We sell parts to builders of model aircraft, and our customers want a small, strong servo for control surfaces in wings that already have bays cut for the mini size. We need a brushless position servo, complete with arm and lead.

1. Volume is 20,000 a year. Works cost is at most 35 euros.
2. The mounting plate has an opening for a body 33 x 15 mm, with a notch 8 mm wide and 2 mm deep at one end for the lead. Below the plate there is 21 mm of room, open beyond that end; above it 18 mm, arm included.
3. It mounts on four rubber grommets with 4.2 mm waists, on 40.2 x 7.6 mm centres, slid in from the ends.
4. Mass is at most 32 g with arm and lead.
5. At 7.4 V it gives 0.75 N m at stall, on a pushrod 7.5 mm from the axis. Pushrod ends need 1.4 mm holes.
6. At 7.4 V it turns 60° in 0.10 s, unloaded.
7. Travel is 60° each way plus 30° of trim. It must never pass 105°, even if the electronics fail.
8. Free play at the arm is at most 1°.
9. It holds 0.2 N m without limit in still air at 40 °C, and a jammed surface must not burn it out.
10. The output fits arms in stock: 25-tooth spline, 5.9 mm across, sockets 3 mm deep, M2.6 screw.
11. Supply is 6.0 to 7.4 V by a three-way plug at 2.54 mm pitch, supply in the middle, on at least 220 mm of lead. Commands are pulse width or serial bus.
12. Rain and wet grass must not get in. No immersion rating is asked.
13. The maker is a small-mechanism shop. Its finest gear cutter is module 0.3, and it cannot hone a 2 mm bore after hardening.

The designer's answer:

**What the pushrod asks**

1. At 0.75 N m and 7.5 mm the pushrod pulls 0.75 / 0.0075 = 100 N across the shaft. That load, more than the torque itself, sizes the output bearings.

2. The motor is a bought brushless unit, 12 x 12 mm, with Hall sensors: 6 mN m at stall and 23,500 rpm. At 70% train efficiency, 0.75 N m needs at least 0.75 / (0.006 x 0.7) = 179:1. The speed allows at most 23,500 x 6 / 600 = 235:1. I choose 222:1.

**Getting 222:1 into a 15 mm body**

3. Three meshes would need about 7:40 each. At module 0.3 the last would put 125 N on a 7-tooth pinion only 1.7 mm thick at the root; at module 0.4 its 40-tooth wheel is 16.4 mm across, wider than the body. So there are four meshes: 7:39, 11:36 and 8:39 at module 0.3, and 12:30 at 0.4. The largest wheel is 12.24 mm. Pinions are shifted outward for thicker roots and wheels inward by the same amount, which keeps standard centres.

4. First and third gear share one pin. The second gear stands on a hood over the motor pinion, so the train needs little more length than the motor and output. Each wheel runs above the one before.

5. The third wheel, 12.0 mm across, would hit a full 6 mm output shaft. Shrinking the two meshes on its axes to 11:31 and 8:34 would clear it, but gives 167:1, and 0.006 x 167 x 0.7 = 0.70 N m. Instead the wheel runs under the output wheel, beside a stem thinned to 4.5 mm, with 0.15 mm between them. The stem carries drive torque only at the end stops.

**Teeth, pin and shaft**

6. Tooth force over face and module shows where steel is needed. The first two meshes see up to 5.7 N and 20 N, or 27 and 45 MPa. At 0.75 N m the last two see about 56 N and 125 N, or 107 and 123 MPa. The motor pinion and first two wheels are therefore brass, which needs no heat treatment and serves the cost aim. The other gears are case-hardened 16MnCr5.

7. The shared pin takes 125 + 56 = 181 N. Its upper brass bush takes 125 N of that, 2.2 mm above the output mesh, so a hardened 1.99 mm pin bends at 125 x 2.2 / 0.774 = 355 MPa. Since bores cannot be honed, they are reamed before hardening and the pins are bought in 0.005 mm grades. The slow gear gets 0.01 mm of play. The fast gear gets 0.03 mm, as its play reaches the arm divided by 40.

8. The output shaft runs in an MR84 in the deck and a plain bronze bush under the spline, 11.1 mm apart. The pushrod pulls 6.85 mm above the upper one, which takes 100 x 17.95 / 11.1 = 162 N, plus 98 N from the teeth when both act the same way: 260 N. An MR106 ball bearing bears only 218 N there, static, and a 12 mm one would leave only 0.7 mm of plastic between its seat and the pin's bush, both loaded. On the bush the pull is 260 / (6 x 2.5) = 17 MPa, against some 40 MPa for solid bronze. The bush is 8 mm outside and weighs 0.5 g, no more than the MR106; at 10 mm it would weigh 1.1 g, and the mass has no margin. It is bought in 0.005 mm grades, to leave at most 0.01 mm of play. Through the shaft's tilt and its turn at the mesh, that moves the arm's holes by up to 0.01 x (17.95 / 11.1 + 8.2 / 11.1 x 7.5 / 6) = 0.025 mm, or 0.2°. The lower bearing takes up to 96 N from pushrod and teeth, when they act opposite ways, and about 125 N when the shaft is driven into a stop, against 140 N. The shaft bends at about 33 MPa at the upper bearing, and at 96 x 3 / 3.2 = 90 MPa in the stem, across the stop pin's hole.

9. A 2 mm coiled pin through the stem meets two buttresses on the deck at 95° each way. At stall the contact force is about 0.75 / 0.005 = 150 N.

**Heat and position**

10. A 9 mm potentiometer under the output shaft reads its angle. A magnetic sensor would not wear, but costs more. A moulded acetal coupling with crush ribs joins the two without play.

11. After 3 s of stall the controller cuts the current to 0.7 A, about 0.3 N m. From 70 °C it tapers further, to nothing at 90 °C. Holding 0.2 N m takes about 0.47 A, or 0.8 W in 3.6 ohm cold and nearly 1 W once the copper is warm. At an estimated 37 K/W to still air, that is about 35 K above 40 °C, or 75 °C, inside the taper. A straight taper still allows 0.7 x 15 / 20 = 0.53 A there, but the board's own heat is not yet counted.

12. One four-layer board, 27.8 x 10.3 x 0.8 mm, lies under the motor, whose eight pins solder straight into it. This saves a connector and wires. Three thin wires go to the potentiometer. The lead has three 26 AWG cores, which lose about 0.15 V at 2 A.

**Keeping rain out of a split case**

13. The case is three mouldings in PBT-GF30, about 8 g together. In aluminium they would weigh some 14 g and take the servo well over the limit, besides the milling time.

14. A soft 0.6 mm cord ring lies in a 0.45 mm groove at each seam, squeezed by a quarter. The bottom cover has a lip 2.4 mm high that holds the sides straight against the ring. The shaft ring is squeezed only 11%, because it rubs. It is shut in between the turret's lip and the upper bush. Small rings seal the screw heads and a moulded NBR grommet seals the lead.

**How each piece is made**

- Case parts, arm (PA6-GF30) and sensor coupling: injection moulded. The case has 0.5° of draft on its main walls, and its bearing seats are moulded in.
- Lead grommet: moulded rubber, with a slide for the three cores.
- Pinions: turned and hobbed right through. Three have teeth turned down at one end to key a wheel.
- Wheels: turned, broached to fit those teeth, then hobbed on that hole.
- Output gear: cold headed with its D socket, turned, spline rolled, hobbed, drilled, case-hardened, and ground at the journals.
- Middle bushes: turned brass, knurled and reamed.
- Label and foam pad: die cut. Control board: FR4, etched, placed and reflowed.
- Bought: motor, potentiometer, ball bearing, bronze bushes, pins, shim, screws, O-rings and plug. Bronze bushes carry the second gear, as two more ball bearings would cost more.

**Order of assembly**

1. Press the lower bearing, a middle bush and the hood bush into the middle case.
2. Press on the motor pinion, then fit the motor from below with two screws.
3. Fit the wired potentiometer with its coupling, set to mid travel.
4. Press the wheels onto their pinions, and the stop pin into the output gear. Slide the first gear 0.8 mm under the hood and drop the middle pin through it.
5. Add the second gear, shim, third gear and output gear, and grease them.
6. Fit the two small bushes, the shaft ring and an upper bush of the grade that suits the journal in the lid. Lay in the case ring and close the lid.
7. Thread the grommet, solder lead and sensor wires to the board, then solder the board to the motor.
8. Close the cover with its foam pad and ring, and drive four 22 mm screws, with their rings, up into the lid.
9. Stick on the label; fit arm, screw and plug.

For service, take off the arm; the same four screws free the lid, and the gears lift out upward. To change the motor, also unsolder its eight pins and undo its two screws, which lie under the gears.

**Check against the brief**

1. Volume: met by moulds and bar work. Cost: not costed, so quotes must be set against the 35 euros before release; served by brass fast wheels, potentiometer, bronze bushes, moulded case and the directly soldered motor.
2. Room: met. The body is 33 x 15 mm, with 18.3 mm below the ears and 16.2 mm above their underside to the arm screw, which leaves 1.8 mm for the grommets under the ears. The grommet, 7.1 mm wide, stands 1.4 mm into the notch.
3. Mounting: met, with four open 4.2 mm seats on 40.2 x 7.6 mm.
4. Mass: to be tested. The aim is 28 g, but all pieces with the lead add up to about 32 g, which leaves no margin. The lead can be cut to 220 mm; if that isn't enough, the steel wheels must be hollowed.
5. Torque: to be tested. Motor and train give about 0.87 N m. The upper bush bears the worst pull, 260 N, but greased bronze at a friction of 0.1 to 0.15 takes 260 x 0.003 x 0.1 = 0.08 to 0.12 N m. That leaves 0.75 to 0.79 N m, with no margin at the low end. At the full 0.87 N m loads rise by a sixth: about 300 N on the bush, or 20 MPa, and 145 N on the lower bearing at a stop, just over its 140 N. Repeated hard stalls may dent the lower bearing, so one with a higher static rating has to be fitted. The second pinion's flanks, at an estimated 1,900 MPa, also bear stall for seconds only. Arm holes are 1.4 mm: met.
6. Speed: narrowly missed, by estimate. The ratio gives 635°/s before drag, against 600°/s. Drag takes about all of that surplus, so with the run-up from rest 60° takes just over 0.10 s. A faster motor winding has to be chosen.
7. Travel: 90° is commanded and the stops stand at 95°, 10° short of the limit. That the moulded buttresses bear a full stall, 0.87 / 0.005 = 174 N, isn't shown: their root stress must be worked out for warm plastic. A blow against the stops at full speed is to be tested.
8. Play: to be tested, with no margin. It is estimated at 0.9 to 1.0°: 0.7 to 0.8° from the train and up to 0.2° from the upper bush. Wear of that bush adds to it, 0.1° for each 0.005 mm, and may take it past 1° in use. Its wear rate must be worked out, and a longer bush or a harder bronze chosen to suit.
9. Holding 0.2 N m at 40 °C: not shown, and to be tested. The motor runs inside the taper, which allows less than 0.47 A from about 77 °C. With the board's heat added, it probably needs a better heat path to the case. Jamming: current and temperature limits provided, to be tested.
10. Spline and screw: met, with 25 teeth, 5.9 mm across and 3 mm long, and an M2.6 thread.
11. Supply and plug: met. The lead is over 250 mm: met. Commands: wired for both kinds, to be tested with the controller's software.
12. Rain: to be tested.
13. Shop limits: met. No module is below 0.3, and no small bore is honed.

design.py (build123d, millimetres) builds the pieces and their assembly, and ends with product, the parts list, where each made piece names the folder of its shop programs. Its other words: bodies: what moves as one, the first standing still; joins: how the copies of a body hold; joints: a tree, each at 0 in the pose drawn; stops: copies that meet at the end of a range; couples: gears, screws, belts and cables; cables: drawn only; order: each copy with the way it comes from, and how far; show: about six seconds of the product at work; yearly: how many are made in a year; spec: the ratings, loads, sizes and flows of such a product; drives: what moves each axis; tools: tool points with their payload. Part 1 of 2:

FILE: design.py
"""Mini brushless servo for model aircraft, 33 x 15 x 27.1, 0.75 N m, with round horn and coiled lead."""

import math

from build123d import *


# ---- Case ----
CASE_L, CASE_W, CASE_H = 33, 15, 27.1
CORNER_R = 1
DRAFT = 0.5
SEAM_Z = 16.6  # upper seam, and the top of the gear deck
COVER_H = 2  # lower seam
SHOULDER_Z, SHOULDER_END_Z, SHOULDER_X = 26.3, 24.6, 11
ROOF_FLAT_X, ROOF_END_X, ROOF_END_Z, ROOF_W = 10, 14, 26.6, 12.6
ROOF_FOOT_X, ROOF_FOOT_W, ROOF_FOOT_Z = 15.4, 14.6, 24.6
EDGE_R = 0.3
EAR_SPAN, EAR_Z, EAR_T, EAR_R, EAR_BLEND = 46.4, 18.3, 1.7, 0.8, 0.6
MOUNT_X, MOUNT_Y, MOUNT_D, MOUNT_MOUTH = 40.2, 7.6, 4.2, 2.6  # seats for mini servo grommets
PANEL_W, PANEL_DEPTH = 10.6, 0.2
TURRET_D, TURRET_Z = 12.6, 28.8  # bearing turret under the horn
ROOM_L, ROOM_W, ROOM_CHAMFER, ROOM_R = 30.2, 12.6, 3.4, 1.5  # eight-sided room inside the screws
CEILING_Z, CEILING_END_Z, CEILING_CHAMFER = 25.9, 23.8, 0.8
DECK_Z = 15  # underside of the deck
FLOOR_T = 0.9
LIP_H, LIP_T, LIP_PLAY, LIP_GAP = 1.9, 0.8, 0.05, 21  # meets the lid before the pins do; open along the wheels
SKIRT_Z = 4.4  # the cover's lip, which makes a beam of each side
RIB_T, RIB_X, RIB_Z, RIB_GAP = 1, 3, 11, 0.2
BULKHEAD_Z = 8
LEAD_IN, FINE_LEAD_IN = 0.3, 0.15  # the fine one where a wall or seat is under 1
CASE_CORD, GROOVE_W, GROOVE_DEPTH = 0.6, 0.75, 0.45  # a soft cord, squeezed by a quarter
LABEL_X, LABEL_L, LABEL_W, FILM_T = -5.5, 8, 12, 0.1
PAD_X, PAD_L, PAD_W, PAD_T, PAD_R = 11.2, 4, 6, 1.5, 1  # foam, squeezed by a quarter under the board

# ---- Screws ----
SCREW_X, SCREW_Y = 29.8, 11.8
SCREW_D, SCREW_PITCH, SCREW_HEAD_D, SCREW_HEAD_H = 1.6, 0.5, 3, 0.7
CASE_SCREW_L, SENSOR_SCREW_L = 22, 4
SCREW_HOLE, SCREW_PILOT, PILOT_EXTRA = 1.8, 1.4, 0.8
NOTCH_H, NOTCH_L, NOTCH_D = 0.9, 2.7, 3.2
SCREW_CORD, SCREW_RING_SEAT, SCREW_RING_DEPTH = 0.4, 2.55, 0.32
HORN_SCREW_D, HORN_SCREW_PITCH, HORN_SCREW_L, HORN_HEAD_D, HORN_HEAD_H = 2.6, 0.45, 5, 4.5, 1.7  # JIS B 1111
MOTOR_SCREW_D, MOTOR_SCREW_PITCH, MOTOR_SCREW_L, MOTOR_HEAD_D, MOTOR_HEAD_H = 1.6, 0.35, 3, 3.2, 1.3  # ISO 7045
SPOT_FACE_D, SPOT_FACE_DEPTH = 3.4, 0.3  # under the motor screws' heads

# ---- Gear train: module, pinion teeth, wheel teeth, shift; 222.2:1 ----
# At that module the third wheel is too large to pass a full shaft, so it runs under the output wheel, beside the stem
MESH_1 = (0.3, 7, 39, 0.55)
MESH_2 = (0.3, 11, 36, 0.7)
MESH_3 = (0.3, 8, 39, 0.5)
MESH_4 = (0.4, 12, 30, 0.7)
TOPPING = 0.1  # pinions are shifted out and topped, wheels are shifted in
PRESSURE_ANGLE, BACKLASH = 20, 0.01  # with the play of pin and journals, 0.7 degrees of lash at the horn; the upper bush adds up to 0.2
FIRST_BACKLASH = 0.05  # off the first wheel's teeth: the motor's mesh must run free, and its lash reaches the horn divided by 40


def centres(mesh):
    return mesh[0] * (mesh[1] + mesh[2]) / 2


def pinion(mesh):
    return mesh[0], mesh[1], mesh[3]


def wheel(mesh):
    return mesh[0], mesh[2], -mesh[3]


def tip_d(gear):
    module, count, shift = gear
    return module * (count + 2 + 2 * shift) - (TOPPING if shift > 0 else 0)


def root_d(gear):
    module, count, shift = gear
    return module * (count - 2.5 + 2 * shift)


OUTPUT_X = 7.2
MIDDLE_X = OUTPUT_X - centres(MESH_4)
OUTER_X = MIDDLE_X - centres(MESH_2)
MOTOR_X = MIDDLE_X - centres(MESH_1)
MIDDLE_BORE, PIN_PLAY, MIDDLE_PIN_L = 2, 0.01, 11.1  # reamed bores; the pin carries 180 N at stall
MIDDLE_PIN_D = MIDDLE_BORE - PIN_PLAY
FIRST_BORE = 2.02  # the fast gear runs looser: its play reaches the horn divided by 40
END_PLAY, GEAR_PLAY = 0.1, 0.15  # of the second gear, and of the stack on the middle pin
GEAR_GAP, FACE_GAP = 0.15, 0.25  # beside the tips of a wheel, and over its face
BRASS_GRIP, STEEL_GRIP, SINK_ANGLE = 0.04, 0.02, 120  # wheels on their pinions' turned-down teeth
BUSH_D, BUSH_L, BUSH_BOSS_D, BUSH_GRIP = 3.4, 1.65, 5.4, 0.02  # knurled, one at each end of the middle pin
HOOD_BUSH = (1, 2, 1, 2.8, 0.15)  # bore, outside, length, flange, its thickness; under the second gear
OUTER_BUSH = (1.5, 2.5, 1.8, 3.2, 0.2)  # over the second gear
JOURNAL_PLAY, OUTER_BOSS_D = 0.02, 4.3
HOOD_D, HOOD_T, HOOD_BOSS_D, HOOD_REACH = 5.3, 0.9, 3.6, 0.8  # the first wheel is slid under the boss by its reach
MOTOR_PINION_Z, MOTOR_PINION_L, MOTOR_PINION_BORE = 16.25, 1.3, 0.95  # pressed on the knurl
FIRST_L, FIRST_FACE, FIRST_HUB_D, FIRST_SEAT_L, FIRST_SEAT_D = 3.1, 0.7, 5.8, 1.2, 3.7
SECOND_L, SECOND_FACE, SECOND_SEAT_D, CUP_D, CUP_DEPTH = 3.15, 1.5, 2.7, 6.2, 0.5
THIRD_L, THIRD_FACE, THIRD_SEAT_D = 4.55, 1.75, 5.4
SHIM_BORE, SHIM_D, SHIM_T = 2.1, 3.5, 0.1
FIRST_Z = SEAM_Z + GEAR_GAP
PIN_Z = FIRST_Z - BUSH_L
HOOD_Z = FIRST_Z + FIRST_FACE + FACE_GAP
SECOND_Z = HOOD_Z + HOOD_T + HOOD_BUSH[4]
SECOND_SEAT_L = SECOND_FACE - CUP_DEPTH
THIRD_Z = FIRST_Z + FIRST_L + SHIM_T
BUSH_Z = THIRD_Z + THIRD_L + GEAR_PLAY
OUTER_BUSH_Z = SECOND_Z + SECOND_L + END_PLAY
BOSS_Z = BUSH_Z + 0.2  # underside of the lid's bosses

# ---- Output shaft ----
LOWER_BEARING = (4, 8, 2)  # MR84: bore, outside, width
UPPER_BEARING, UPPER_PLAY = (6, 8, 2.5), 0.01  # plain bronze bush: journal, outside, length; an MR106 would be overloaded at stall
RING_T, INNER_RING_T, CAGE_GAP, RING_GRIP = 0.5, 0.4, 0.03, 0.03
SHAFT_Z, UPPER_BEARING_Z, SHAFT_TOP_Z = 14, 24.85, 32
SHAFT_PLAY = 0.15
STEM_D, STEM_R, COLLAR_D, COLLAR_T = 4.5, 0.3, 6.8, 0.2  # the stem, under the wheel, is outside the drive's path
OUTPUT_WHEEL_Z = THIRD_Z + THIRD_FACE + FACE_GAP
OUTPUT_FACE = UPPER_BEARING_Z - SHAFT_PLAY - COLLAR_T - OUTPUT_WHEEL_Z
WHEEL_ROOM_D = 12.8  # hollows in the lid's walls round the output wheel
SPLINE_TEETH, SPLINE_D, SPLINE_ROOT_D, SPLINE_L = 25, 5.9, 5.4, 3
RAMP_L = 0.4  # leads bearing and shaft ring from the spline onto the journal
TAP_DEPTH, TAP_DRILL, TAP_DRILL_DEPTH = 5, 2.15, 5.9
SOCKET_D, SOCKET_FLAT, SOCKET_DEPTH = 3, 2.6, 2.4  # D socket, its flat toward the stop pin: the sensor goes in one way only
DRILL_ANGLE = 140
SHAFT_CORD, GLAND_D, GLAND_H, SHAFT_HOLE = 0.7, 7.25, 0.9, 6.2  # squeezed by a tenth, as it turns
GLAND_Z = UPPER_BEARING_Z + UPPER_BEARING[2]
TRAVEL = 95  # each way to the stops; the board commands 60 and trims 30
STOP_PIN_D, STOP_PIN_L, STOP_PIN_Z, STOP_REACH = 2, 8, 18, 5.9  # through the stem
STOP_X, STOP_Y, STOP_W, STOP_TOP_Z = 1.6, 3.8, 2.3, 19.2  # buttresses that take the stall torque

# ---- Horn ----
HORN_D, HORN_T, HORN_TOP_Z, HORN_ANGLE = 21, 2.5, 34.2, 33.5
HORN_HUB_D, HORN_Z, SPLINE_GRIP, HORN_SCREW_HOLE = 9.4, 29.1, 0.01, 2.8
HORN_HOLE_D, HORN_HOLE_R, HORN_SIDE_R, HORN_SIDE_ANGLE = 1.4, 7.5, 8.1, 25.5
RECESS_D, RECESS_DEPTH = 6.2, 1.4
CORING_IN, CORING_OUT, CORING_DEPTH, HORN_RIBS, HORN_RIB_T = 7.3, 9.3, 0.9, 8, 0.5

# ---- Motor, sensor and board ----
MOTOR_D, MOTOR_L, MOTOR_SHAFT_D, MOTOR_PILOT_D, MOTOR_PILOT_H = 12, 12, 1, 3.5, 0.8
MOTOR_PILOT_PLAY, POT_PILOT_PLAY = 0.05, 0.1
MOTOR_SCREW_R, MOTOR_SCREW_ANGLE, MOTOR_END_T = 4.4, 126, 2.2
MAGNET_D, MAGNET_L, AIR_GAP, MOTOR_FOOT_T = 5.6, 7, 0.2, 0.5
PHASE_PINS = [(3.6, -2.4), (4.3, 0), (3.6, 2.4)]
HALL_PINS = [(-4.2, 1.27 * k) for k in range(-2, 3)]
PHASE_PIN_D, HALL_PIN_D, MOTOR_PIN_L, PIN_SHOULDER = 0.6, 0.4, 1.5, 0.2
PHASE_HOLE, HALL_HOLE, WIRE_HOLE = 0.8, 0.6, 0.6
POT_W, POT_H, POT_Z, POT_PILOT_D, POT_PILOT_H = 9, 4, 13.1, 7, 0.6
POT_SHAFT_D, POT_FLAT, POT_SHAFT_L = 1.5, 1.1, 3.1
POT_LUG_X, POT_LUG_Y, POT_LUG_T, POT_BOSS_L, POT_BOSS_W = 6.1, 2.2, 1, 4.8, 3.2  # a lug on each side
POT_TAG_X, POT_TAG_L, POT_TAG_W, POT_TAG_T, POT_PITCH, POT_WIRE_D = -3.5, 1, 0.8, 0.3, 1.27, 0.6
COUPLING_Z, COUPLING_L, COUPLING_PLAY = 14.1, 2.2, 0.06
CRUSH_R, CRUSH, CRUSH_PITCH, CRUSH_L, FLAT_GRIP = 0.3, 0.03, 1.2, 1.2, 0.04  # ribs and flat that leave the sensor no lash
BOARD_L, BOARD_W, BOARD_T, BOARD_CHAMFER = 27.8, 10.3, 0.8, 2.7  # 0.25 or more clear of the cover's lip
BOARD_TOP_Z = COVER_H + BOARD_T
POT_PAD_X, LEAD_PAD_X, WIRE_BEND = 9, 11.7, 1.85

# ---- Lead and plug ----
CORE_D = 1.3
LEAD_WEB = 0.7  # between the bonded cores
LEAD_Z = BOARD_TOP_Z + CORE_D / 2
GROMMET_W, GROMMET_H, GROMMET_FLANGE, GROMMET_IN, GROMMET_OUT = 5.5, 2.9, 0.8, 0.7, 1.4
SQUEEZE_SIDE, SQUEEZE_TOP = 0.35, 0.45  # the notch closes the grommet on the lead
COIL_X, COIL_R, COIL_END_R, COIL_PITCH, COIL_TURNS, COIL_YAW = 31, 8, 7.2, 3.9, 5, 8
PLUG_LEAN, PLUG_TURN = 30, 4.6
PLUG_L, PLUG_W, PLUG_T, PLUG_PITCH = 14, 7.9, 2.6, 2.54  # J-type servo plug
PLUG_KEY, PLUG_WAY, PLUG_PIN_HOLE, PLUG_WINDOW_Y, PLUG_WINDOW_L = 0.8, 1.7, 1, 7.5, 2.4
CONTACT_Y, CONTACT_L, CONTACT_W, LATCH_L = 2, 11, 1.65, 1
HEADER_PIN = 0.64  # square pin of a 2.54 header

BASE = (Align.CENTER, Align.CENTER, Align.MIN)
HANG = (Align.CENTER, Align.CENTER, Align.MAX)
SCREW_PLACES = [(i * SCREW_X / 2, j * SCREW_Y / 2) for i in (-1, 1) for j in (-1, 1)]


def polar(r, angle, x=0.0):
    return x + r * math.cos(math.radians(angle)), r * math.sin(math.radians(angle))


MOTOR_SCREWS = [polar(MOTOR_SCREW_R, side * MOTOR_SCREW_ANGLE) for side in (-1, 1)]
POT_LUGS = [(side * POT_LUG_X, -side * POT_LUG_Y) for side in (-1, 1)]


def level(z):
    return Plane.XY.offset(z)


def teeth(gear, z=0.0, top=None, backlash=BACKLASH):
    """Involute outline at height z with a tooth on +X; top: the diameter that its tips are turned to."""
    module, count, shift = gear
    alpha = math.radians(PRESSURE_ANGLE)
    pitch = module * count / 2
    base, root, tip = pitch * math.cos(alpha), root_d(gear) / 2, (top or tip_d(gear)) / 2
    thick = module * (math.pi / 2 + 2 * shift * math.tan(alpha)) - backlash

    def half(r):
        roll = math.acos(base / max(r, base))
        return math.degrees(thick / 2 / pitch + math.tan(alpha) - alpha - math.tan(roll) + roll)

    radii = [root + (tip - root) * k / 4 for k in range(5)]
    step, edges = 360 / count, []
    for k in range(count):
        mid = k * step
        rise = [Vector(*polar(r, mid - half(r)), z) for r in radii]
        fall = [Vector(*polar(r, mid + half(r)), z) for r in radii[::-1]]
        edges += [
            Edge.make_spline(rise),
            Edge.make_three_point_arc(rise[-1], (*polar(tip, mid), z), fall[0]),
            Edge.make_spline(fall),
            Edge.make_three_point_arc(fall[-1], (*polar(root, mid + step / 2), z), (*polar(root, mid + step - half(root)), z)),
        ]
    return Face(Wire(edges))


def spline(play=0.0, turn=0.0):
    """The corners of the output spline, with a tooth at angle turn."""
    corners = ((SPLINE_ROOT_D, -0.42), (SPLINE_D, -0.08), (SPLINE_D, 0.08), (SPLINE_ROOT_D, 0.42))
    return [polar(d / 2 + play, turn + (k + share) * 360 / SPLINE_TEETH) for k in range(SPLINE_TEETH) for d, share in corners]


def octagon(length, width, cut):
    x, y = length / 2, width / 2
    return [(x, y - cut), (x - cut, y), (cut - x, y), (-x, y - cut), (-x, cut - y), (cut - x, -y), (x - cut, -y), (x, cut - y)]


def room(z, grow=0.0):
    """The outline of the case's room at height z, grown all round."""
    with BuildSketch(level(z)) as outline:
        Polygon(*octagon(ROOM_L + 2 * grow, ROOM_W + 2 * grow, ROOM_CHAMFER + grow * (2 - math.sqrt(2))), align=None)
        fillet(outline.vertices(), ROOM_R + grow)
    return outline.sketch


def band(z, inner, outer):
    """The band between two outlines of the room."""
    return Face(room(z, outer).face().outer_wire(), [room(z, inner).face().outer_wire()])


def symmetric(*points):
    """A closed outline from its right half."""
    return [*points, *[(-u, v) for u, v in points[::-1]]]


def mouth(d, z, way, size=LEAD_IN):
    """The lead-in of a bore d that opens at height z and runs up (way 1) or down (-1)."""
    return Solid.make_cone(d / 2 + size, d / 2, size, Plane((0, 0, z), z_dir=(0, 0, way)))


def countersink(d, z, way, angle=90):
    """The cone that a spot drill leaves, d across at height z."""
    return Solid.make_cone(d / 2, 0, d / 2 / math.tan(math.radians(angle / 2)), Plane((0, 0, z), z_dir=(0, 0, way)))


def flatted(d, across, z=0.0):
    """A round section with a flat toward +X."""
    with BuildSketch(level(z)) as section:
        Circle(d / 2)
        with Locations((across - d / 2, 0)):
            Rectangle(d, d, align=(Align.MIN, Align.CENTER), mode=Mode.SUBTRACT)
    return section.sketch


def make_top_case():
    with BuildPart() as roof:
        with BuildSketch(Plane.XZ):
            Polygon(*symmetric((ROOF_FOOT_X, ROOF_FOOT_Z), (ROOF_END_X, ROOF_END_Z), (ROOF_FLAT_X, CASE_H)), align=None)
        extrude(amount=CASE_W, both=True)
        with BuildSketch(Plane.YZ):
            Polygon(*symmetric((ROOF_FOOT_W / 2, ROOF_FOOT_Z), (ROOF_W / 2, CASE_H)), align=None)
        extrude(amount=CASE_L, both=True, mode=Mode.INTERSECT)
        fillet([e for e in roof.edges() if e.center().Z > ROOF_FOOT_Z + 0.1], EDGE_R)
    with BuildPart() as gear_room:
        extrude(room(SEAM_Z), CEILING_Z - SEAM_Z, taper=DRAFT)
        with BuildSketch(Plane.XZ):
            Polygon(*symmetric((ROOM_L / 2 + 1, SEAM_Z), (ROOM_L / 2 + 1, CEILING_END_Z - 0.4), (ROOF_FLAT_X, CEILING_Z)), align=None)
        extrude(amount=CASE_W, both=True, mode=Mode.INTERSECT)
        with BuildSketch(Plane.YZ):
            Polygon(*symmetric((CASE_W / 2, SEAM_Z), (CASE_W / 2, CEILING_Z - CEILING_CHAMFER - (CASE_W - ROOM_W) / 2), (ROOM_W / 2 - CEILING_CHAMFER, CEILING_Z)), align=None)
        extrude(amount=CASE_L, both=True, mode=Mode.INTERSECT)
    with BuildPart() as part:
        # Shell with its falling shoulders
        with BuildSketch(level(EAR_Z)):
            RectangleRounded(CASE_L, CASE_W, CORNER_R)
        extrude(amount=CASE_H - EAR_Z, taper=DRAFT)
        with BuildSketch(Plane.XZ):
            Polygon(*symmetric((CASE_L / 2, EAR_Z), (CASE_L / 2, SHOULDER_END_Z), (SHOULDER_X, SHOULDER_Z)), align=None)
        extrude(amount=CASE_W, both=True, mode=Mode.INTERSECT)
        fillet([e for e in part.edges() if e.bounding_box().min.Z > SHOULDER_END_Z - 0.1], EDGE_R)
        with BuildSketch(level(SEAM_Z)):
            RectangleRounded(CASE_L, CASE_W, CORNER_R)
        extrude(amount=EAR_Z - SEAM_Z)
        add(roof.part)
        # Ears
        with BuildSketch(level(EAR_Z)):
            RectangleRounded(EAR_SPAN, CASE_W, EAR_R)
        extrude(amount=EAR_T, taper=DRAFT)
        # Blend from the ears into the end walls
        wall = CASE_L / 2 - (EAR_T + EAR_BLEND) * math.tan(math.radians(DRAFT))
        with BuildSketch(Plane.XZ):
            with Locations((wall, EAR_Z + EAR_T)):
                Rectangle(2 * EAR_BLEND, EAR_BLEND, align=(Align.CENTER, Align.MIN))
                with Locations((EAR_BLEND, EAR_BLEND)):
                    Circle(EAR_BLEND, mode=Mode.SUBTRACT)
            mirror(about=Plane.YZ)
        extrude(amount=CASE_W / 2 - CORNER_R / 2, both=True)
        # Four open seats for the mounting grommets
        with BuildSketch(level(EAR_Z)):
            with GridLocations(MOUNT_X, MOUNT_Y, 2, 2):
                Circle(MOUNT_D / 2)
            with GridLocations(EAR_SPAN, MOUNT_Y, 2, 2):
                Rectangle(EAR_SPAN - MOUNT_X, MOUNT_MOUTH)
        extrude(amount=EAR_T + EAR_BLEND, mode=Mode.SUBTRACT)
        # Bearing turret
        with BuildSketch(level(SHOULDER_Z)):
            with Locations((OUTPUT_X, 0)):
                Circle(TURRET_D / 2)
        extrude(amount=TURRET_Z - SHOULDER_Z, taper=4 * DRAFT)
        fillet(part.edges().group_by(Axis.Z)[-1], 2 * EDGE_R)
        # Gear room, with bosses for the bearing and the bushes
        add(gear_room.part, mode=Mode.SUBTRACT)
        with BuildSketch(level(BOSS_Z)):
            with Locations((OUTPUT_X, 0)):
                Circle(UPPER_BEARING[1] / 2 + LIP_T)
            with Locations((MIDDLE_X, 0)):
                Circle(BUSH_BOSS_D / 2)
        extrude(amount=SHOULDER_Z - BOSS_Z)
        with BuildSketch(level(SHOULDER_Z)):
            with Locations((OUTER_X, 0)):
                Circle(OUTER_BOSS_D / 2)
        extrude(amount=OUTER_BUSH_Z + OUTER_BUSH[4] - SHOULDER_Z, taper=DRAFT)
        with BuildSketch(level(SEAM_Z)):
            with Locations((OUTPUT_X, 0)):
                Circle(WHEEL_ROOM_D / 2)
        extrude(amount=BOSS_Z - SEAM_Z, taper=DRAFT, mode=Mode.SUBTRACT)
        with Locations((MIDDLE_X, 0, BUSH_Z)):
            Cylinder(BUSH_D / 2, BUSH_L, align=BASE, mode=Mode.SUBTRACT)
            add(mouth(BUSH_D, BOSS_Z - BUSH_Z, 1, FINE_LEAD_IN), mode=Mode.SUBTRACT)
        with Locations((OUTER_X, 0, OUTER_BUSH_Z)):
            Cylinder((OUTER_BUSH[1] - BUSH_GRIP) / 2, CEILING_Z - OUTER_BUSH_Z, align=BASE, mode=Mode.SUBTRACT)
            add(mouth(OUTER_BUSH[1] - BUSH_GRIP, OUTER_BUSH[4], 1, FINE_LEAD_IN), mode=Mode.SUBTRACT)
        # Seat for the upper bush
        with Locations((OUTPUT_X, 0, UPPER_BEARING_Z)):
            Cylinder((UPPER_BEARING[1] - RING_GRIP) / 2, UPPER_BEARING[2], align=BASE, mode=Mode.SUBTRACT)
            add(mouth(UPPER_BEARING[1] - RING_GRIP, BOSS_Z - UPPER_BEARING_Z, 1), mode=Mode.SUBTRACT)
            Cylinder(SHAFT_HOLE / 2, TURRET_Z - UPPER_BEARING_Z, align=BASE, mode=Mode.SUBTRACT)
        # Gland for the shaft ring, which is shut in between the turret's lip and the face of the bush
        with Locations((OUTPUT_X, 0, GLAND_Z)):
            Cylinder(GLAND_D / 2, GLAND_H, align=BASE, mode=Mode.SUBTRACT)
            add(mouth(GLAND_D, 0, 1, FINE_LEAD_IN), mode=Mode.SUBTRACT)
        # Pilot holes for the case screws
        with BuildSketch(level(SEAM_Z)):
            with Locations(*SCREW_PLACES):
                Circle(SCREW_PILOT / 2)
        extrude(amount=NOTCH_H + CASE_SCREW_L + PILOT_EXTRA - SEAM_Z, mode=Mode.SUBTRACT)
        with Locations(*SCREW_PLACES):
            add(mouth(SCREW_PILOT, SEAM_Z, 1, FINE_LEAD_IN), mode=Mode.SUBTRACT)
    return part.part


def make_middle_case():
    first_room, pilot = tip_d(wheel(MESH_1)) / 2 + GEAR_GAP, MOTOR_PILOT_D + MOTOR_PILOT_PLAY
    with BuildPart() as hood:
        # Hood over the motor pinion, open toward the first wheel; its boss carries the second gear
        with Locations((MOTOR_X, 0, SEAM_Z)):
            Cylinder(HOOD_D / 2, HOOD_Z + HOOD_T - SEAM_Z, align=BASE)
        with Locations((MIDDLE_X, 0, SEAM_Z)):
            Cylinder(first_room, CASE_H, align=BASE, mode=Mode.SUBTRACT)
        with Locations((OUTER_X, 0, HOOD_Z)):
            Cylinder(HOOD_BOSS_D / 2, HOOD_T, align=BASE)
            Cylinder((HOOD_BUSH[1] - BUSH_GRIP) / 2, HOOD_T, align=BASE, mode=Mode.SUBTRACT)
            add(mouth(HOOD_BUSH[1] - BUSH_GRIP, HOOD_T, -1, FINE_LEAD_IN), mode=Mode.SUBTRACT)
    with BuildPart() as stops:
        # Two buttresses between the bearing and the first wheel's way in; the stop pin meets their faces along its length
        with BuildSketch(level(SEAM_Z)):
            with Locations((STOP_X, STOP_Y)):
                Rectangle(OUTPUT_X - STOP_X, STOP_W, align=Align.MIN)
            with Locations(Location((OUTPUT_X, 0), TRAVEL)), Locations((0, STOP_PIN_D / 2)):
                Rectangle(CASE_W, CASE_W, align=(Align.MIN, Align.MAX), mode=Mode.SUBTRACT)
            with Locations((OUTPUT_X, 0)):
                Circle(LOWER_BEARING[1] / 2 + LEAD_IN, mode=Mode.SUBTRACT)
            with Locations((MIDDLE_X + HOOD_REACH, 0)):
                Circle(first_room - END_PLAY, mode=Mode.SUBTRACT)
            mirror(about=Plane.XZ)
        extrude(amount=STOP_TOP_Z - SEAM_Z)
    with BuildPart() as lip:
        extrude(band(SEAM_Z, -LIP_PLAY - LIP_T, -LIP_PLAY), LIP_H)
        chamfer(lip.faces().sort_by(Axis.Z)[-1].outer_wire().edges(), LEAD_IN)
        Box(LIP_GAP, CASE_W, CASE_H, align=BASE, mode=Mode.SUBTRACT)
    with BuildPart() as part:
        # Shell, open below, with the shallow panel in the end wall
        with BuildSketch(level(COVER_H)):
            RectangleRounded(CASE_L, CASE_W, CORNER_R)
            with Locations((-CASE_L / 2, 0)):
                Rectangle(2 * PANEL_DEPTH, PANEL_W, mode=Mode.SUBTRACT)
        extrude(amount=SEAM_Z - COVER_H, taper=DRAFT)
        extrude(room(COVER_H), DECK_Z - COVER_H, taper=DRAFT, mode=Mode.SUBTRACT)
        # Locating lip at each end, and the groove of the case ring
        add(lip.part)
        extrude(band(SEAM_Z, -LIP_PLAY, GROOVE_W - LIP_PLAY), -GROOVE_DEPTH, mode=Mode.SUBTRACT)
        # Seat of the middle bush, right through the deck; bush and pin stand on the bulkhead beside the motor
        with Locations((MIDDLE_X, 0, SEAM_Z)):
            Cylinder(BUSH_D / 2, SEAM_Z - DECK_Z, align=HANG, mode=Mode.SUBTRACT)
            add(mouth(BUSH_D, 0, -1, FINE_LEAD_IN), mode=Mode.SUBTRACT)
        with BuildSketch(level(PIN_Z)):
            with Locations((MOTOR_X + MOTOR_D / 2 + GEAR_GAP, 0)):
                Rectangle(RIB_T, ROOM_W + 1, align=(Align.MIN, Align.CENTER))
        extrude(amount=BULKHEAD_Z - PIN_Z, taper=DRAFT)
        # Ribs that guide the sensor; two of them reach down inside the cover's lip and stop the board
        inner, finger = POT_W / 2 + LIP_PLAY, ROOM_W / 2 - 2 * LIP_PLAY - LIP_T
        for x, outer, foot in ((-RIB_X, ROOM_W / 2 + 0.5, RIB_Z), (RIB_X, ROOM_W / 2 + 0.5, SKIRT_Z + RIB_GAP), (RIB_X, finger, BOARD_TOP_Z)):
            with BuildSketch(level(DECK_Z)):
                with Locations((OUTPUT_X + x, 0)), GridLocations(0, inner + outer, 1, 2):
                    Rectangle(RIB_T, outer - inner)
            extrude(amount=foot - DECK_Z, taper=DRAFT)
        # Bosses for the lower bearing and the sensor's screws
        with Locations((OUTPUT_X, 0, POT_Z)):
            Cylinder(LOWER_BEARING[1] / 2 + RIB_T, DECK_Z - POT_Z, align=BASE)
            with Locations(*POT_LUGS):
                Box(POT_BOSS_L, POT_BOSS_W, DECK_Z - POT_Z, align=BASE)
                Cylinder(SCREW_PILOT / 2, SEAM_Z - POT_Z, align=BASE, mode=Mode.SUBTRACT)
                add(mouth(SCREW_PILOT, 0, 1), mode=Mode.SUBTRACT)
        # On the deck: hood and stops
        add(hood.part)
        add(stops.part)
        # Motor pilot and screws
        with Locations((MOTOR_X, 0, DECK_Z)):
            Cylinder(pilot / 2, HOOD_Z - DECK_Z, align=BASE, mode=Mode.SUBTRACT)
            add(mouth(pilot, 0, 1), mode=Mode.SUBTRACT)
            with Locations(*MOTOR_SCREWS):
                Cylinder(SCREW_HOLE / 2, SEAM_Z - DECK_Z, align=BASE, mode=Mode.SUBTRACT)
                with Locations((0, 0, SEAM_Z - DECK_Z)):
                    Cylinder(SPOT_FACE_D / 2, SPOT_FACE_DEPTH, align=HANG, mode=Mode.SUBTRACT)
        # Seat for the MR84, and the sensor's pilot under it
        with Locations((OUTPUT_X, 0, SEAM_Z)):
            Cylinder((LOWER_BEARING[1] - RING_GRIP) / 2, SEAM_Z - SHAFT_Z, align=HANG, mode=Mode.SUBTRACT)
            add(mouth(LOWER_BEARING[1] - RING_GRIP, 0, -1), mode=Mode.SUBTRACT)
            Cylinder((POT_PILOT_D + POT_PILOT_PLAY) / 2, SEAM_Z - POT_Z, align=HANG, mode=Mode.SUBTRACT)
            add(mouth(POT_PILOT_D + POT_PILOT_PLAY, POT_Z - SEAM_Z, 1), mode=Mode.SUBTRACT)
        # Screw channels, and the notch for the lead with its lead-in
        with BuildSketch(level(COVER_H)):
            with Locations(*SCREW_PLACES):
                Circle(SCREW_HOLE / 2)
        extrude(amount=SEAM_Z - COVER_H, mode=Mode.SUBTRACT)
        with BuildSketch(Plane.YZ.offset(CASE_L / 2)):
            Polygon(*symmetric((GROMMET_W / 2 + LEAD_IN, COVER_H), (GROMMET_W / 2, COVER_H + 2 * LEAD_IN), (GROMMET_W / 2, COVER_H + GROMMET_H)), align=None)
        extrude(amount=CASE_L - ROOM_L, both=True, mode=Mode.SUBTRACT)
    return part.part


def make_bottom_cover():
    x, y = CASE_L / 2, CASE_W / 2
    with BuildPart() as part:
        with BuildSketch():
            RectangleRounded(CASE_L, CASE_W, CORNER_R)
            with Locations((-x, 0)):
                Rectangle(2 * PANEL_DEPTH, PANEL_W, mode=Mode.SUBTRACT)
        extrude(amount=COVER_H)
        # Corner notches for the screw heads
        with BuildSketch():
            with Locations(SCREW_PLACES[-1]):
                Circle(NOTCH_D / 2)
            Polygon((x - NOTCH_L, y), (x - NOTCH_L, SCREW_Y / 2), (SCREW_X / 2, y - NOTCH_L), (x, y - NOTCH_L), (x, y), align=None)
            mirror(about=Plane.XZ)
            mirror(about=Plane.YZ)
        extrude(amount=NOTCH_H, mode=Mode.SUBTRACT)
        # Deep lip: it locates the cover, keeps the ring in its groove, and holds the sides straight against the ring's push
        extrude(room(COVER_H, -LIP_PLAY), SKIRT_Z - COVER_H)
        chamfer(part.faces().sort_by(Axis.Z)[-1].edges(), LEAD_IN)
        extrude(band(COVER_H, -LIP_PLAY, GROOVE_W - LIP_PLAY), -GROOVE_DEPTH, mode=Mode.SUBTRACT)
        # Room for the board and the parts under it
        extrude(room(SKIRT_Z, -LIP_PLAY - LIP_T), FLOOR_T - SKIRT_Z, taper=DRAFT, mode=Mode.SUBTRACT)
        chamfer(part.faces().sort_by(Axis.Z)[-1].inner_wires()[0].edges(), FINE_LEAD_IN)
        fillet(part.faces().filter_by(Plane.XY).sort_by_distance((0, 0, FLOOR_T))[0].edges(), EDGE_R)
        # The lip is lower under the motor and under the grommet
        with Locations((MOTOR_X, 0, BOARD_TOP_Z)):
            Box(MOTOR_D / 2, CASE_W, SKIRT_Z, align=BASE, mode=Mode.SUBTRACT)
        with Locations((ROOM_L / 2, 0, COVER_H)):
            Box(CASE_L - ROOM_L + 2 * GROMMET_IN, GROMMET_W + 2 * GROMMET_FLANGE, SKIRT_Z, align=BASE, mode=Mode.SUBTRACT)
        with Locations(*[(*place, NOTCH_H) for place in SCREW_PLACES]):
            Cylinder(SCREW_HOLE / 2, COVER_H, align=BASE, mode=Mode.SUBTRACT)
            Cylinder(SCREW_RING_SEAT / 2, SCREW_RING_DEPTH, align=BASE, mode=Mode.SUBTRACT)
    return part.part


def make_horn():
    height = HORN_TOP_Z - HORN_Z
    with BuildPart() as part:
        Cylinder(HORN_HUB_D / 2, height, align=BASE)
        with Locations((0, 0, height)):
            Cylinder(HORN_D / 2, HORN_T, align=HANG)
        fillet(part.edges().filter_by(GeomType.CIRCLE), EDGE_R)
        # Spline socket, screw hole and recess
        with BuildSketch():
            Polygon(*spline(-SPLINE_GRIP, -HORN_ANGLE), align=None)
        extrude(amount=SHAFT_TOP_Z - HORN_Z, mode=Mode.SUBTRACT)
        add(countersink(SPLINE_D + LEAD_IN, 0, 1), mode=Mode.SUBTRACT)
        with Locations((0, 0, height)):
            CounterBoreHole(HORN_SCREW_HOLE / 2, RECESS_D / 2, RECESS_DEPTH)
        # Cored ring with ribs
        with BuildSketch(level(height)):
            Circle(CORING_OUT / 2)
            Circle(CORING_IN / 2, mode=Mode.SUBTRACT)
            with PolarLocations(CORING_IN / 2, HORN_RIBS):
                Rectangle(CORING_IN / 2, HORN_RIB_T, mode=Mode.SUBTRACT)
        extrude(amount=-CORING_DEPTH, mode=Mode.SUBTRACT)
        # Pushrod holes, four groups of three
        with BuildSketch(level(height)):
            for radius, start in ((HORN_HOLE_R, 0), (HORN_SIDE_R, HORN_SIDE_ANGLE), (HORN_SIDE_R, -HORN_SIDE_ANGLE)):
                with PolarLocations(radius, 4, start):
                    Circle(HORN_HOLE_D / 2)
        extrude(amount=-HORN_T, mode=Mode.SUBTRACT)
    return part.part


def make_motor_pinion():
    with BuildPart() as part:
        extrude(teeth(pinion(MESH_1)), MOTOR_PINION_L)
        Hole(MOTOR_PINION_BORE / 2)
        add(mouth(MOTOR_PINION_BORE, 0, 1, FINE_LEAD_IN), mode=Mode.SUBTRACT)
    return part.part


def stepped_pinion(gear, length, seat_d, seat_l, bore=0.0):
    """A pinion whose teeth are turned down and chamfered at the lower end, where they key its wheel."""
    seat, tip = seat_d / 2, tip_d(gear)
    with BuildPart() as part:
        extrude(teeth(gear), length)
        with BuildSketch(Plane.XZ):
            Polygon((seat - LEAD_IN, 0), (tip, 0), (tip, seat_l), (seat, seat_l), (seat, LEAD_IN), align=None)
        revolve(axis=Axis.Z, mode=Mode.SUBTRACT)
        if bore:
            Hole(bore / 2)
            add([mouth(bore, 0, 1, FINE_LEAD_IN), mouth(bore, length, -1, FINE_LEAD_IN)], mode=Mode.SUBTRACT)
    return part.part


def wheel_seat(gear, seat_d, grip):
    """The broached hole that is pressed onto a pinion's turned-down teeth."""
    return teeth(gear, top=seat_d - grip)


def make_first_pinion():
    return stepped_pinion(pinion(MESH_2), FIRST_L, FIRST_SEAT_D, FIRST_SEAT_L, FIRST_BORE)


# Journals of the second pinion: diameter and length
LOWER_JOURNAL = (HOOD_BUSH[0] - JOURNAL_PLAY, HOOD_BUSH[2])
UPPER_JOURNAL = (OUTER_BUSH[0] - JOURNAL_PLAY, OUTER_BUSH[2] - END_PLAY)


def make_second_pinion():
    """Too small for a bore: it is cut on its own shaft."""
    with BuildPart() as part:
        add(stepped_pinion(pinion(MESH_3), SECOND_L, SECOND_SEAT_D, SECOND_SEAT_L))
        Cylinder(LOWER_JOURNAL[0] / 2, LOWER_JOURNAL[1], align=HANG)
        chamfer(part.edges().group_by(Axis.Z)[0], FINE_LEAD_IN)
        with Locations((0, 0, SECOND_L)):
            Cylinder(UPPER_JOURNAL[0] / 2, UPPER_JOURNAL[1], align=BASE)
        chamfer(part.edges().group_by(Axis.Z)[-1], LEAD_IN)
    return part.part


def make_third_pinion():
    return stepped_pinion(pinion(MESH_4), THIRD_L, THIRD_SEAT_D, THIRD_FACE, MIDDLE_BORE)


def make_first_wheel():
    with BuildPart() as part:
        extrude(teeth(wheel(MESH_1), backlash=FIRST_BACKLASH), FIRST_FACE)
        Cylinder(FIRST_HUB_D / 2, FIRST_SEAT_L, align=BASE)
        extrude(wheel_seat(pinion(MESH_2), FIRST_SEAT_D, BRASS_GRIP), FIRST_SEAT_L, mode=Mode.SUBTRACT)
        add(countersink(FIRST_SEAT_D + END_PLAY, FIRST_SEAT_L, -1, SINK_ANGLE), mode=Mode.SUBTRACT)
    return part.part


def make_second_wheel():
    with BuildPart() as part:
        extrude(teeth(wheel(MESH_2)), SECOND_FACE)
        Cylinder(CUP_D / 2, CUP_DEPTH, align=BASE, mode=Mode.SUBTRACT)
        extrude(wheel_seat(pinion(MESH_3), SECOND_SEAT_D, BRASS_GRIP), SECOND_FACE, mode=Mode.SUBTRACT)
        add(countersink(SECOND_SEAT_D + END_PLAY, SECOND_FACE, -1, SINK_ANGLE), mode=Mode.SUBTRACT)
    return part.part


def make_third_wheel():
    with BuildPart() as part:
        extrude(teeth(wheel(MESH_3)), THIRD_FACE)
        extrude(wheel_seat(pinion(MESH_4), THIRD_SEAT_D, STEEL_GRIP), THIRD_FACE, mode=Mode.SUBTRACT)
        add(countersink(THIRD_SEAT_D + END_PLAY, THIRD_FACE, -1, SINK_ANGLE), mode=Mode.SUBTRACT)
    return part.part


def drilled(d, depth, z, way):
    """A blind hole with the drill's point, from height z up (way 1) or down (-1)."""
    point = d / 2 / math.tan(math.radians(DRILL_ANGLE / 2))
    with BuildPart() as hole:
        with BuildSketch(Plane.XZ):
            Polygon((0, z), (d / 2, z), (d / 2, z + way * depth), (0, z + way * (depth + point)), align=None)
        revolve(axis=Axis.Z)
    return hole.part


# Heights on the output gear, from its lower end
SHAFT_L = SHAFT_TOP_Z - SHAFT_Z
WHEEL_FROM = OUTPUT_WHEEL_Z - SHAFT_Z
WHEEL_TO = WHEEL_FROM + OUTPUT_FACE
COLLAR_TO = WHEEL_TO + COLLAR_T
SPLINE_FROM = SHAFT_L - SPLINE_L
JOURNAL_TO = SPLINE_FROM - RAMP_L


def make_output_gear():
    lower, upper = LOWER_BEARING[0] / 2, UPPER_BEARING[0] / 2
    with BuildPart() as part:
        with BuildSketch(Plane.XZ) as section:
            Polygon((0, 0), (lower - FINE_LEAD_IN, 0), (lower, LEAD_IN), (lower, LOWER_BEARING[2]), (STEM_D / 2, LOWER_BEARING[2]),
                    (STEM_D / 2, WHEEL_FROM), (COLLAR_D / 2, WHEEL_FROM), (COLLAR_D / 2, COLLAR_TO), (upper, COLLAR_TO), (upper, JOURNAL_TO),
                    (upper - RAMP_L, SPLINE_FROM), (0, SPLINE_FROM), align=None)
            fillet(section.vertices().sort_by_distance((STEM_D / 2, WHEEL_FROM, 0))[0], STEM_R)
        revolve(axis=Axis.Z)
        extrude(teeth(wheel(MESH_4), WHEEL_FROM), OUTPUT_FACE)
        with BuildSketch(level(JOURNAL_TO)):
            Polygon(*spline(), align=None)
        extrude(amount=SHAFT_L - JOURNAL_TO)
        with BuildSketch(Plane.XZ):
            Polygon((SPLINE_D / 2 - LEAD_IN, SHAFT_L), (SPLINE_D / 2 + LEAD_IN, SHAFT_L - 2 * LEAD_IN), (SPLINE_D / 2 + LEAD_IN, SHAFT_L), align=None)
        revolve(axis=Axis.Z, mode=Mode.SUBTRACT)
        # Thread for the horn screw
        add(drilled(TAP_DRILL, TAP_DRILL_DEPTH, SHAFT_L, -1), mode=Mode.SUBTRACT)
        with Locations((0, 0, SHAFT_L)):
            Cylinder(HORN_SCREW_D / 2, TAP_DEPTH, align=HANG, mode=Mode.SUBTRACT)
        # D socket for the sensor coupling
        extrude(flatted(SOCKET_D, SOCKET_FLAT), SOCKET_DEPTH, mode=Mode.SUBTRACT)
        add(countersink(SOCKET_D + LEAD_IN, 0, 1), mode=Mode.SUBTRACT)
        # Cross hole for the stop pin
        with Locations(Location((0, 0, STOP_PIN_Z - SHAFT_Z), (0, 90, 0))):
            Cylinder(STOP_PIN_D / 2, COLLAR_D, mode=Mode.SUBTRACT)
    return part.part


def make_middle_bush():
    """Its upper end is pressed into the plastic; the pin enters from below."""
    with BuildPart() as part:
        Cylinder((BUSH_D + BUSH_GRIP) / 2, BUSH_L, align=BASE)
        chamfer(part.edges().group_by(Axis.Z)[-1], FINE_LEAD_IN)
        Hole(MIDDLE_BORE / 2)
        add(mouth(MIDDLE_BORE, 0, 1), mode=Mode.SUBTRACT)
    return part.part


def make_sensor_coupling():
    reach = CRUSH - CRUSH_R
    ribs = [(SOCKET_FLAT - SOCKET_D / 2 + reach, side * CRUSH_PITCH / 2) for side in (-1, 1)]
    ribs += [polar(SOCKET_D / 2 + reach, angle) for angle in (100, 180, 260)]
    with BuildPart() as part:
        extrude(flatted(SOCKET_D - COUPLING_PLAY, SOCKET_FLAT - COUPLING_PLAY), COUPLING_L)
        chamfer(part.edges().group_by(Axis.Z)[-1], LEAD_IN)
        # Crush ribs, two on the flat and three round the back, which taper away toward the top
        with Locations(*ribs):
            Cylinder(CRUSH_R, CRUSH_L, align=BASE)
            with Locations((0, 0, CRUSH_L)):
                Cone(CRUSH_R, CRUSH_R / 2, COUPLING_L - CRUSH_L - LEAD_IN, align=BASE)
        extrude(flatted(POT_SHAFT_D, POT_FLAT - FLAT_GRIP), COUPLING_L, mode=Mode.SUBTRACT)
        chamfer(part.faces().sort_by(Axis.Z)[0].inner_wires()[0].edges(), FINE_LEAD_IN)
    return part.part


def lead_section(x):
    """The outline of the flat lead where it passes the grommet: three cores and their webs."""
    with BuildSketch(Plane.YZ.offset(x)) as section:
        with Locations((0, LEAD_Z - COVER_H)):
            Rectangle(2 * CORE_D, LEAD_WEB)
            with GridLocations(CORE_D, 0, 3, 1):
                Circle(CORE_D / 2)
    return section.sketch


def make_lead_grommet():
    wall = (CASE_L - ROOM_L) / 2
    with BuildPart() as part:
        # Waist in the notch, a flange inside the wall and the nose outside it
        Box(wall, GROMMET_W + 2 * SQUEEZE_SIDE, GROMMET_H + SQUEEZE_TOP, align=(Align.MAX, Align.CENTER, Align.MIN))
        with Locations((-wall, 0)):
            Box(GROMMET_IN, GROMMET_W + 2 * SQUEEZE_SIDE, GROMMET_H + GROMMET_FLANGE, align=(Align.MAX, Align.CENTER, Align.MIN))
        Box(GROMMET_OUT, GROMMET_W + 2 * GROMMET_FLANGE, GROMMET_H + GROMMET_FLANGE, align=(Align.MIN, Align.CENTER, Align.MIN))
        fillet(part.edges().filter_by(Axis.X).group_by(Axis.Z)[-1].group_by(Axis.X)[-1], GROMMET_FLANGE)
        extrude(lead_section(0), wall + GROMMET_OUT, both=True, mode=Mode.SUBTRACT)
    return part.part


BOARD_HOLES = [
    *[(MOTOR_X + x, y, PHASE_HOLE) for x, y in PHASE_PINS],
    *[(MOTOR_X + x, y, HALL_HOLE) for x, y in HALL_PINS],
    *[(POT_PAD_X, k * POT_PITCH, WIRE_HOLE) for k in (-1, 0, 1)],
]


def make_control_board():
    with BuildPart() as part:
        with BuildSketch():
            Polygon(*octagon(BOARD_L, BOARD_W, BOARD_CHAMFER), align=None)
            for x, y, d in BOARD_HOLES:
                with Locations((x, y)):
                    Circle(d / 2, mode=Mode.SUBTRACT)
        extrude(amount=BOARD_T)
    return part.part


def cut_out(length, width, radius, thickness):
    with BuildPart() as part:
        with BuildSketch():
            RectangleRounded(length, width, radius)
        extrude(amount=thickness)
    return part.part


def make_label():
    return cut_out(LABEL_L, LABEL_W, 2 * EDGE_R, FILM_T)


def make_insulating_pad():
    return cut_out(PAD_L, PAD_W, PAD_R, PAD_T)


# ---- Bought parts ----
def make_motor_stator():
    with BuildPart() as part:
        Cylinder(MOTOR_D / 2, MOTOR_L, align=HANG)
        chamfer(part.edges().filter_by(GeomType.CIRCLE), EDGE_R)
        Cylinder(MOTOR_PILOT_D / 2, MOTOR_PILOT_H, align=BASE)
        with Locations((0, 0, -MOTOR_L / 2)):
            Cylinder(MAGNET_D / 2 + AIR_GAP, MOTOR_L - 2 * MOTOR_END_T, mode=Mode.SUBTRACT)
        with Locations((0, 0, MOTOR_PILOT_H)):
            Cylinder(MOTOR_SHAFT_D / 2 + JOURNAL_PLAY, MOTOR_L + MOTOR_PILOT_H - MOTOR_FOOT_T, align=HANG, mode=Mode.SUBTRACT)
        with Locations(*MOTOR_SCREWS):
            Cylinder(MOTOR_SCREW_D / 2, MOTOR_END_T, align=HANG, mode=Mode.SUBTRACT)
        for places, d in ((PHASE_PINS, PHASE_PIN_D), (HALL_PINS, HALL_PIN_D)):
            with Locations(*[(x, y, -MOTOR_L) for x, y in places]):
                Cylinder(d / 2, MOTOR_PIN_L, align=HANG)
                Cylinder(d / 2 + PIN_SHOULDER, DECK_Z - MOTOR_L - BOARD_TOP_Z, align=HANG)
    return part.part


def make_motor_rotor():
    top = MOTOR_PINION_Z + MOTOR_PINION_L - DECK_Z
    with BuildPart() as part:
        with Locations((0, 0, top)):
            Cylinder(MOTOR_SHAFT_D / 2, top + MOTOR_L - MOTOR_FOOT_T - END_PLAY, align=HANG)
        with Locations((0, 0, -MOTOR_L / 2)):
            Cylinder(MAGNET_D / 2, MAGNET_L)
            Cylinder(MOTOR_SHAFT_D, MOTOR_L - 2 * MOTOR_END_T - END_PLAY)
    return part.part


def make_potentiometer_body():
    with BuildPart() as part:
        with BuildSketch():
            RectangleRounded(POT_W, POT_W, CORNER_R)
        extrude(amount=-POT_H)
        Cylinder(POT_PILOT_D / 2, POT_PILOT_H, align=BASE)
        with BuildSketch():
            for x, y in POT_LUGS:
                SlotCenterPoint((math.copysign(POT_W / 2, x), y), (x, y), SCREW_HEAD_D)
            with Locations(*POT_LUGS):
                Circle(SCREW_HOLE / 2, mode=Mode.SUBTRACT)
        extrude(amount=-POT_LUG_T)
        with Locations(*[(POT_TAG_X, k * POT_PITCH, -POT_H) for k in (-1, 0, 1)]):
            Box(POT_TAG_T, POT_TAG_W, POT_TAG_L, align=HANG)
        with Locations((0, 0, -POT_H / 2)):
            Cylinder(POT_PILOT_D / 2, POT_H / 4 + END_PLAY, mode=Mode.SUBTRACT)
            Cylinder(POT_SHAFT_D / 2 + JOURNAL_PLAY, POT_H, align=BASE, mode=Mode.SUBTRACT)
    return part.part


def make_potentiometer_shaft():
    with BuildPart() as part:
        with Locations((0, 0, -POT_H / 2)):
            Cylinder(POT_PILOT_D / 2 - AIR_GAP, POT_H / 4)
            Cylinder(POT_SHAFT_D / 2, POT_H / 2 + COUPLING_Z - POT_Z, align=BASE)
        extrude(flatted(POT_SHAFT_D, POT_FLAT), POT_SHAFT_L)
    return part.part


def ring(bore, outside, height):
    with BuildPart() as part:
        Cylinder(outside / 2, height, align=BASE)
        Hole(bore / 2)
    return part.part


def inner_ring(bearing):
    return ring(bearing[0], bearing[0] + 2 * INNER_RING_T, bearing[2])


def outer_ring(bearing):
    bore, outside, width = bearing
    with BuildPart() as part:
        add(ring(outside - 2 * RING_T, outside, width))
        with Locations((0, 0, END_PLAY)):
            add(ring(bore + 2 * (INNER_RING_T + CAGE_GAP), outside - RING_T, width - 2 * END_PLAY))
    return part.part


def make_lower_inner_ring():
    return inner_ring(LOWER_BEARING)


def make_lower_outer_ring():
    return outer_ring(LOWER_BEARING)


def make_upper_bush():
    return ring(UPPER_BEARING[0] + UPPER_PLAY, UPPER_BEARING[1], UPPER_BEARING[2])


def make_thrust_shim():
    return ring(SHIM_BORE, SHIM_D, SHIM_T)


def flanged_bush(bore, outside, length, flange_d, flange_t):
    with BuildPart() as part:
        Cylinder(outside / 2, length, align=BASE)
        chamfer(part.edges().group_by(Axis.Z)[-1], outside / 20)
        Cylinder(flange_d / 2, flange_t, align=BASE)
        Hole(bore / 2)
        add(mouth(bore, 0, 1, bore / 10), mode=Mode.SUBTRACT)
    return part.part


def make_hood_bush():
    return flanged_bush(*HOOD_BUSH)


def make_outer_bush():
    return flanged_bush(*OUTER_BUSH)

def dowel(d, length):
    with BuildPart() as part:
        Cylinder(d / 2, length, align=BASE)
        chamfer(part.edges().filter_by(GeomType.CIRCLE), d / 10)
    return part.part


def make_middle_pin():
    return dowel(MIDDLE_PIN_D, MIDDLE_PIN_L)


def make_stop_pin():
    return dowel(STOP_PIN_D, STOP_PIN_L)


def pan_screw(d, length, head_d, head_h):
    """Pan head screw with a cross recess."""
    with BuildPart() as recess:
        with BuildSketch(Plane.XZ):
            Polygon(*symmetric((head_d * 0.1, head_h * 0.2), (head_d * 0.3, head_h)), align=None)
        extrude(amount=head_d * 0.07, both=True)
    with BuildPart() as part:
        Cylinder(head_d / 2, head_h, align=BASE)
        fillet(part.edges().group_by(Axis.Z)[-1], head_h * 0.55)
        Cylinder(d / 2, length, align=HANG)
        chamfer(part.edges().group_by(Axis.Z)[0], d / 8)
        with PolarLocations(0, 2, angular_range=180):
            add(recess.part, mode=Mode.SUBTRACT)
    return part.part


def make_case_screw():
    return pan_screw(SCREW_D, CASE_SCREW_L, SCREW_HEAD_D, SCREW_HEAD_H)


def make_sensor_screw():
    return pan_screw(SCREW_D, SENSOR_SCREW_L, SCREW_HEAD_D, SCREW_HEAD_H)


def make_motor_screw():
    return pan_screw(MOTOR_SCREW_D, MOTOR_SCREW_L, MOTOR_HEAD_D, MOTOR_HEAD_H)


def make_horn_screw():
    return pan_screw(HORN_SCREW_D, HORN_SCREW_L, HORN_HEAD_D, HORN_HEAD_H)


def o_ring(bore, cord):
    with BuildPart() as part:
        Torus((bore + cord) / 2, cord / 2)
    return part.part


def make_shaft_ring():
    return o_ring(UPPER_BEARING[0], SHAFT_CORD)


def make_screw_ring():
    return o_ring(SCREW_D, SCREW_CORD)


def make_case_ring():
    """An O-ring as it lies in the eight-sided groove."""
    path = room(0, GROOVE_W / 2 - LIP_PLAY).face().outer_wire()
    with BuildPart() as part:
        with BuildSketch(Plane(path @ 0, z_dir=path % 0)):
            Circle(CASE_CORD / 2)
        sweep(path=path)
    return part.part


PLUG_WAYS = [k * PLUG_PITCH for k in (-1, 0, 1)]


def make_plug_housing():
    along = (Align.CENTER, Align.MIN, Align.CENTER)
    with BuildPart() as part:
        Box(PLUG_W, PLUG_L, PLUG_T, align=along)
        chamfer(part.edges().filter_by(Axis.Y).group_by(Axis.Z)[0], EDGE_R)
        # Key rib on the signal edge
        with Locations((PLUG_W / 2, PLUG_L, PLUG_T / 2)):
            Box(PLUG_KEY, PLUG_L / 2, PLUG_KEY, align=(Align.MIN, Align.MAX, Align.MAX))
        with Locations(*[(x, 0) for x in PLUG_WAYS]):
            Box(PLUG_WAY, CONTACT_Y + CONTACT_L, PLUG_WAY, align=along, mode=Mode.SUBTRACT)
            Box(PLUG_PIN_HOLE, PLUG_L, PLUG_PIN_HOLE, align=along, mode=Mode.SUBTRACT)
        with Locations(*[(x, PLUG_WINDOW_Y) for x in PLUG_WAYS]):
            Box(PLUG_WAY, PLUG_WINDOW_L, PLUG_T, align=(Align.CENTER, Align.MIN, Align.MIN), mode=Mode.SUBTRACT)
    return part.part


def make_plug_contact():
    along = (Align.CENTER, Align.MIN, Align.CENTER)
    with BuildPart() as part:
        Box(CONTACT_W, CONTACT_L, CONTACT_W, align=along)
        with Locations((0, CONTACT_L / 2)):
            Box(HEADER_PIN, CONTACT_L, HEADER_PIN, align=along, mode=Mode.SUBTRACT)
        # Latch, standing in the housing's window
        with Locations((0, PLUG_WINDOW_Y - CONTACT_Y)):
            Box(PLUG_WAY / 2, LATCH_L, PLUG_WAY / 2 + EDGE_R, align=(Align.CENTER, Align.MIN, Align.MIN))
    return part.part


def meshed(angle, own, other, way):
    """The angle of a gear with `other` teeth that meshes, in direction `way`, with one of `own` teeth at `angle`."""
    return (way + 180 - (180 - own * (way - angle)) / other) % (360 / other)


THIRD_ANGLE = meshed(0, MESH_4[2], MESH_4[1], 180)
SECOND_ANGLE = meshed(THIRD_ANGLE, MESH_3[2], MESH_3[1], 180)
FIRST_ANGLE = meshed(SECOND_ANGLE, MESH_2[2], MESH_2[1], 0)
ROTOR_ANGLE = meshed(FIRST_ANGLE, MESH_1[2], MESH_1[1], 180)


ACROSS, ALONG, UPWARD = Vector(*polar(1, COIL_YAW)), Vector(*polar(1, COIL_YAW - 90)), Vector(0, 0, 1)


def on_coil(turns, angle, proud=0.0):
    """A place on the coil, so many turns along it and at an angle from its foot, and the way that the lead runs there."""
    radius = COIL_R + (COIL_END_R - COIL_R) * turns / COIL_TURNS
    hub = Vector(COIL_X, 0, radius + CORE_D / 2) + ALONG * (COIL_PITCH * turns)
    cos, sin = polar(1, angle)
    return hub + (ACROSS * sin - UPWARD * cos) * (radius + proud), ACROSS * cos + UPWARD * sin


PLUG_MIDDLE, PLUG_HEADING = on_coil(PLUG_TURN, 90 + PLUG_LEAN, (CORE_D + PLUG_T) / 2)
PLUG_PLANE = Plane(PLUG_MIDDLE - PLUG_HEADING * (PLUG_L / 2), x_dir=-ALONG, z_dir=PLUG_HEADING.cross(ALONG))


def lead_core(side):
    """One core from its pad through the grommet, round the coil and into the plug; side: 1 white, 0 red, -1 black."""
    way = [[(x, side * CORE_D, LEAD_Z), (1, 0, 0)] for x in (LEAD_PAD_X, CASE_L / 2 + GROMMET_OUT)]
    for k in range(8 * COIL_TURNS + 1):
        point, heading = on_coil(k / 8, 45 * k)
        way.append([tuple(point - ALONG * (side * CORE_D)), tuple((heading * COIL_R + ALONG * (COIL_PITCH / math.tau)).normalized())])
    way += [[tuple(PLUG_PLANE.from_local_coords((side * PLUG_PITCH, y))), tuple(PLUG_HEADING)] for y in (0, CONTACT_Y)]
    return [["case", *step] for step in way]


def sensor_wire(k):
    """From its tag to its pad, with a fold that lets the board come out of the case."""
    tag_x, tag_z, fold_x, low_z = OUTPUT_X + POT_TAG_X, POT_Z - POT_H - POT_TAG_L, POT_PAD_X + WIRE_BEND, BOARD_TOP_Z + WIRE_BEND
    way = [(tag_x, tag_z, 0, -1), (tag_x + WIRE_BEND, tag_z - WIRE_BEND, 1, 0), (fold_x, low_z + 2 * WIRE_BEND, 1, 0),
           (fold_x + WIRE_BEND, low_z + WIRE_BEND, 0, -1), (fold_x, low_z, -1, 0), (POT_PAD_X, BOARD_TOP_Z, 0, -1)]
    return [["case", (x, k * POT_PITCH, z), (dx, 0, dz)] for x, z, dx, dz in way]


if __name__ == "__main__":
    case_screw, screw_ring, motor_screw = make_case_screw(), make_screw_ring(), make_motor_screw()
    case_ring, plug_contact, middle_bush, sensor_screw = make_case_ring(), make_plug_contact(), make_middle_bush(), make_sensor_screw()
    assembly = Compound(children=[
        Location((0, 0, 0)) * make_middle_case(),  # Middle case-1
        Location((0, 0, 0)) * make_top_case(),  # Top case-1
        Location((0, 0, 0)) * make_bottom_cover(),  # Bottom cover-1
        *[Location((0, 0, z - GROOVE_DEPTH / 2)) * case_ring for z in (SEAM_Z, COVER_H)],  # Case ring
        *[Location((x, y, NOTCH_H), (180, 0, 0)) * case_screw for x, y in SCREW_PLACES],  # Case screw
        *[Location((x, y, NOTCH_H + SCREW_RING_DEPTH / 2)) * screw_ring for x, y in SCREW_PLACES],  # Screw ring
        Location((LABEL_X, 0, CASE_H)) * make_label(),  # Label-1
        Location((MOTOR_X, 0, DECK_Z)) * make_motor_stator(),  # Motor stator-1
        Location((MOTOR_X, 0, DECK_Z)) * make_motor_rotor(),  # Motor rotor-1
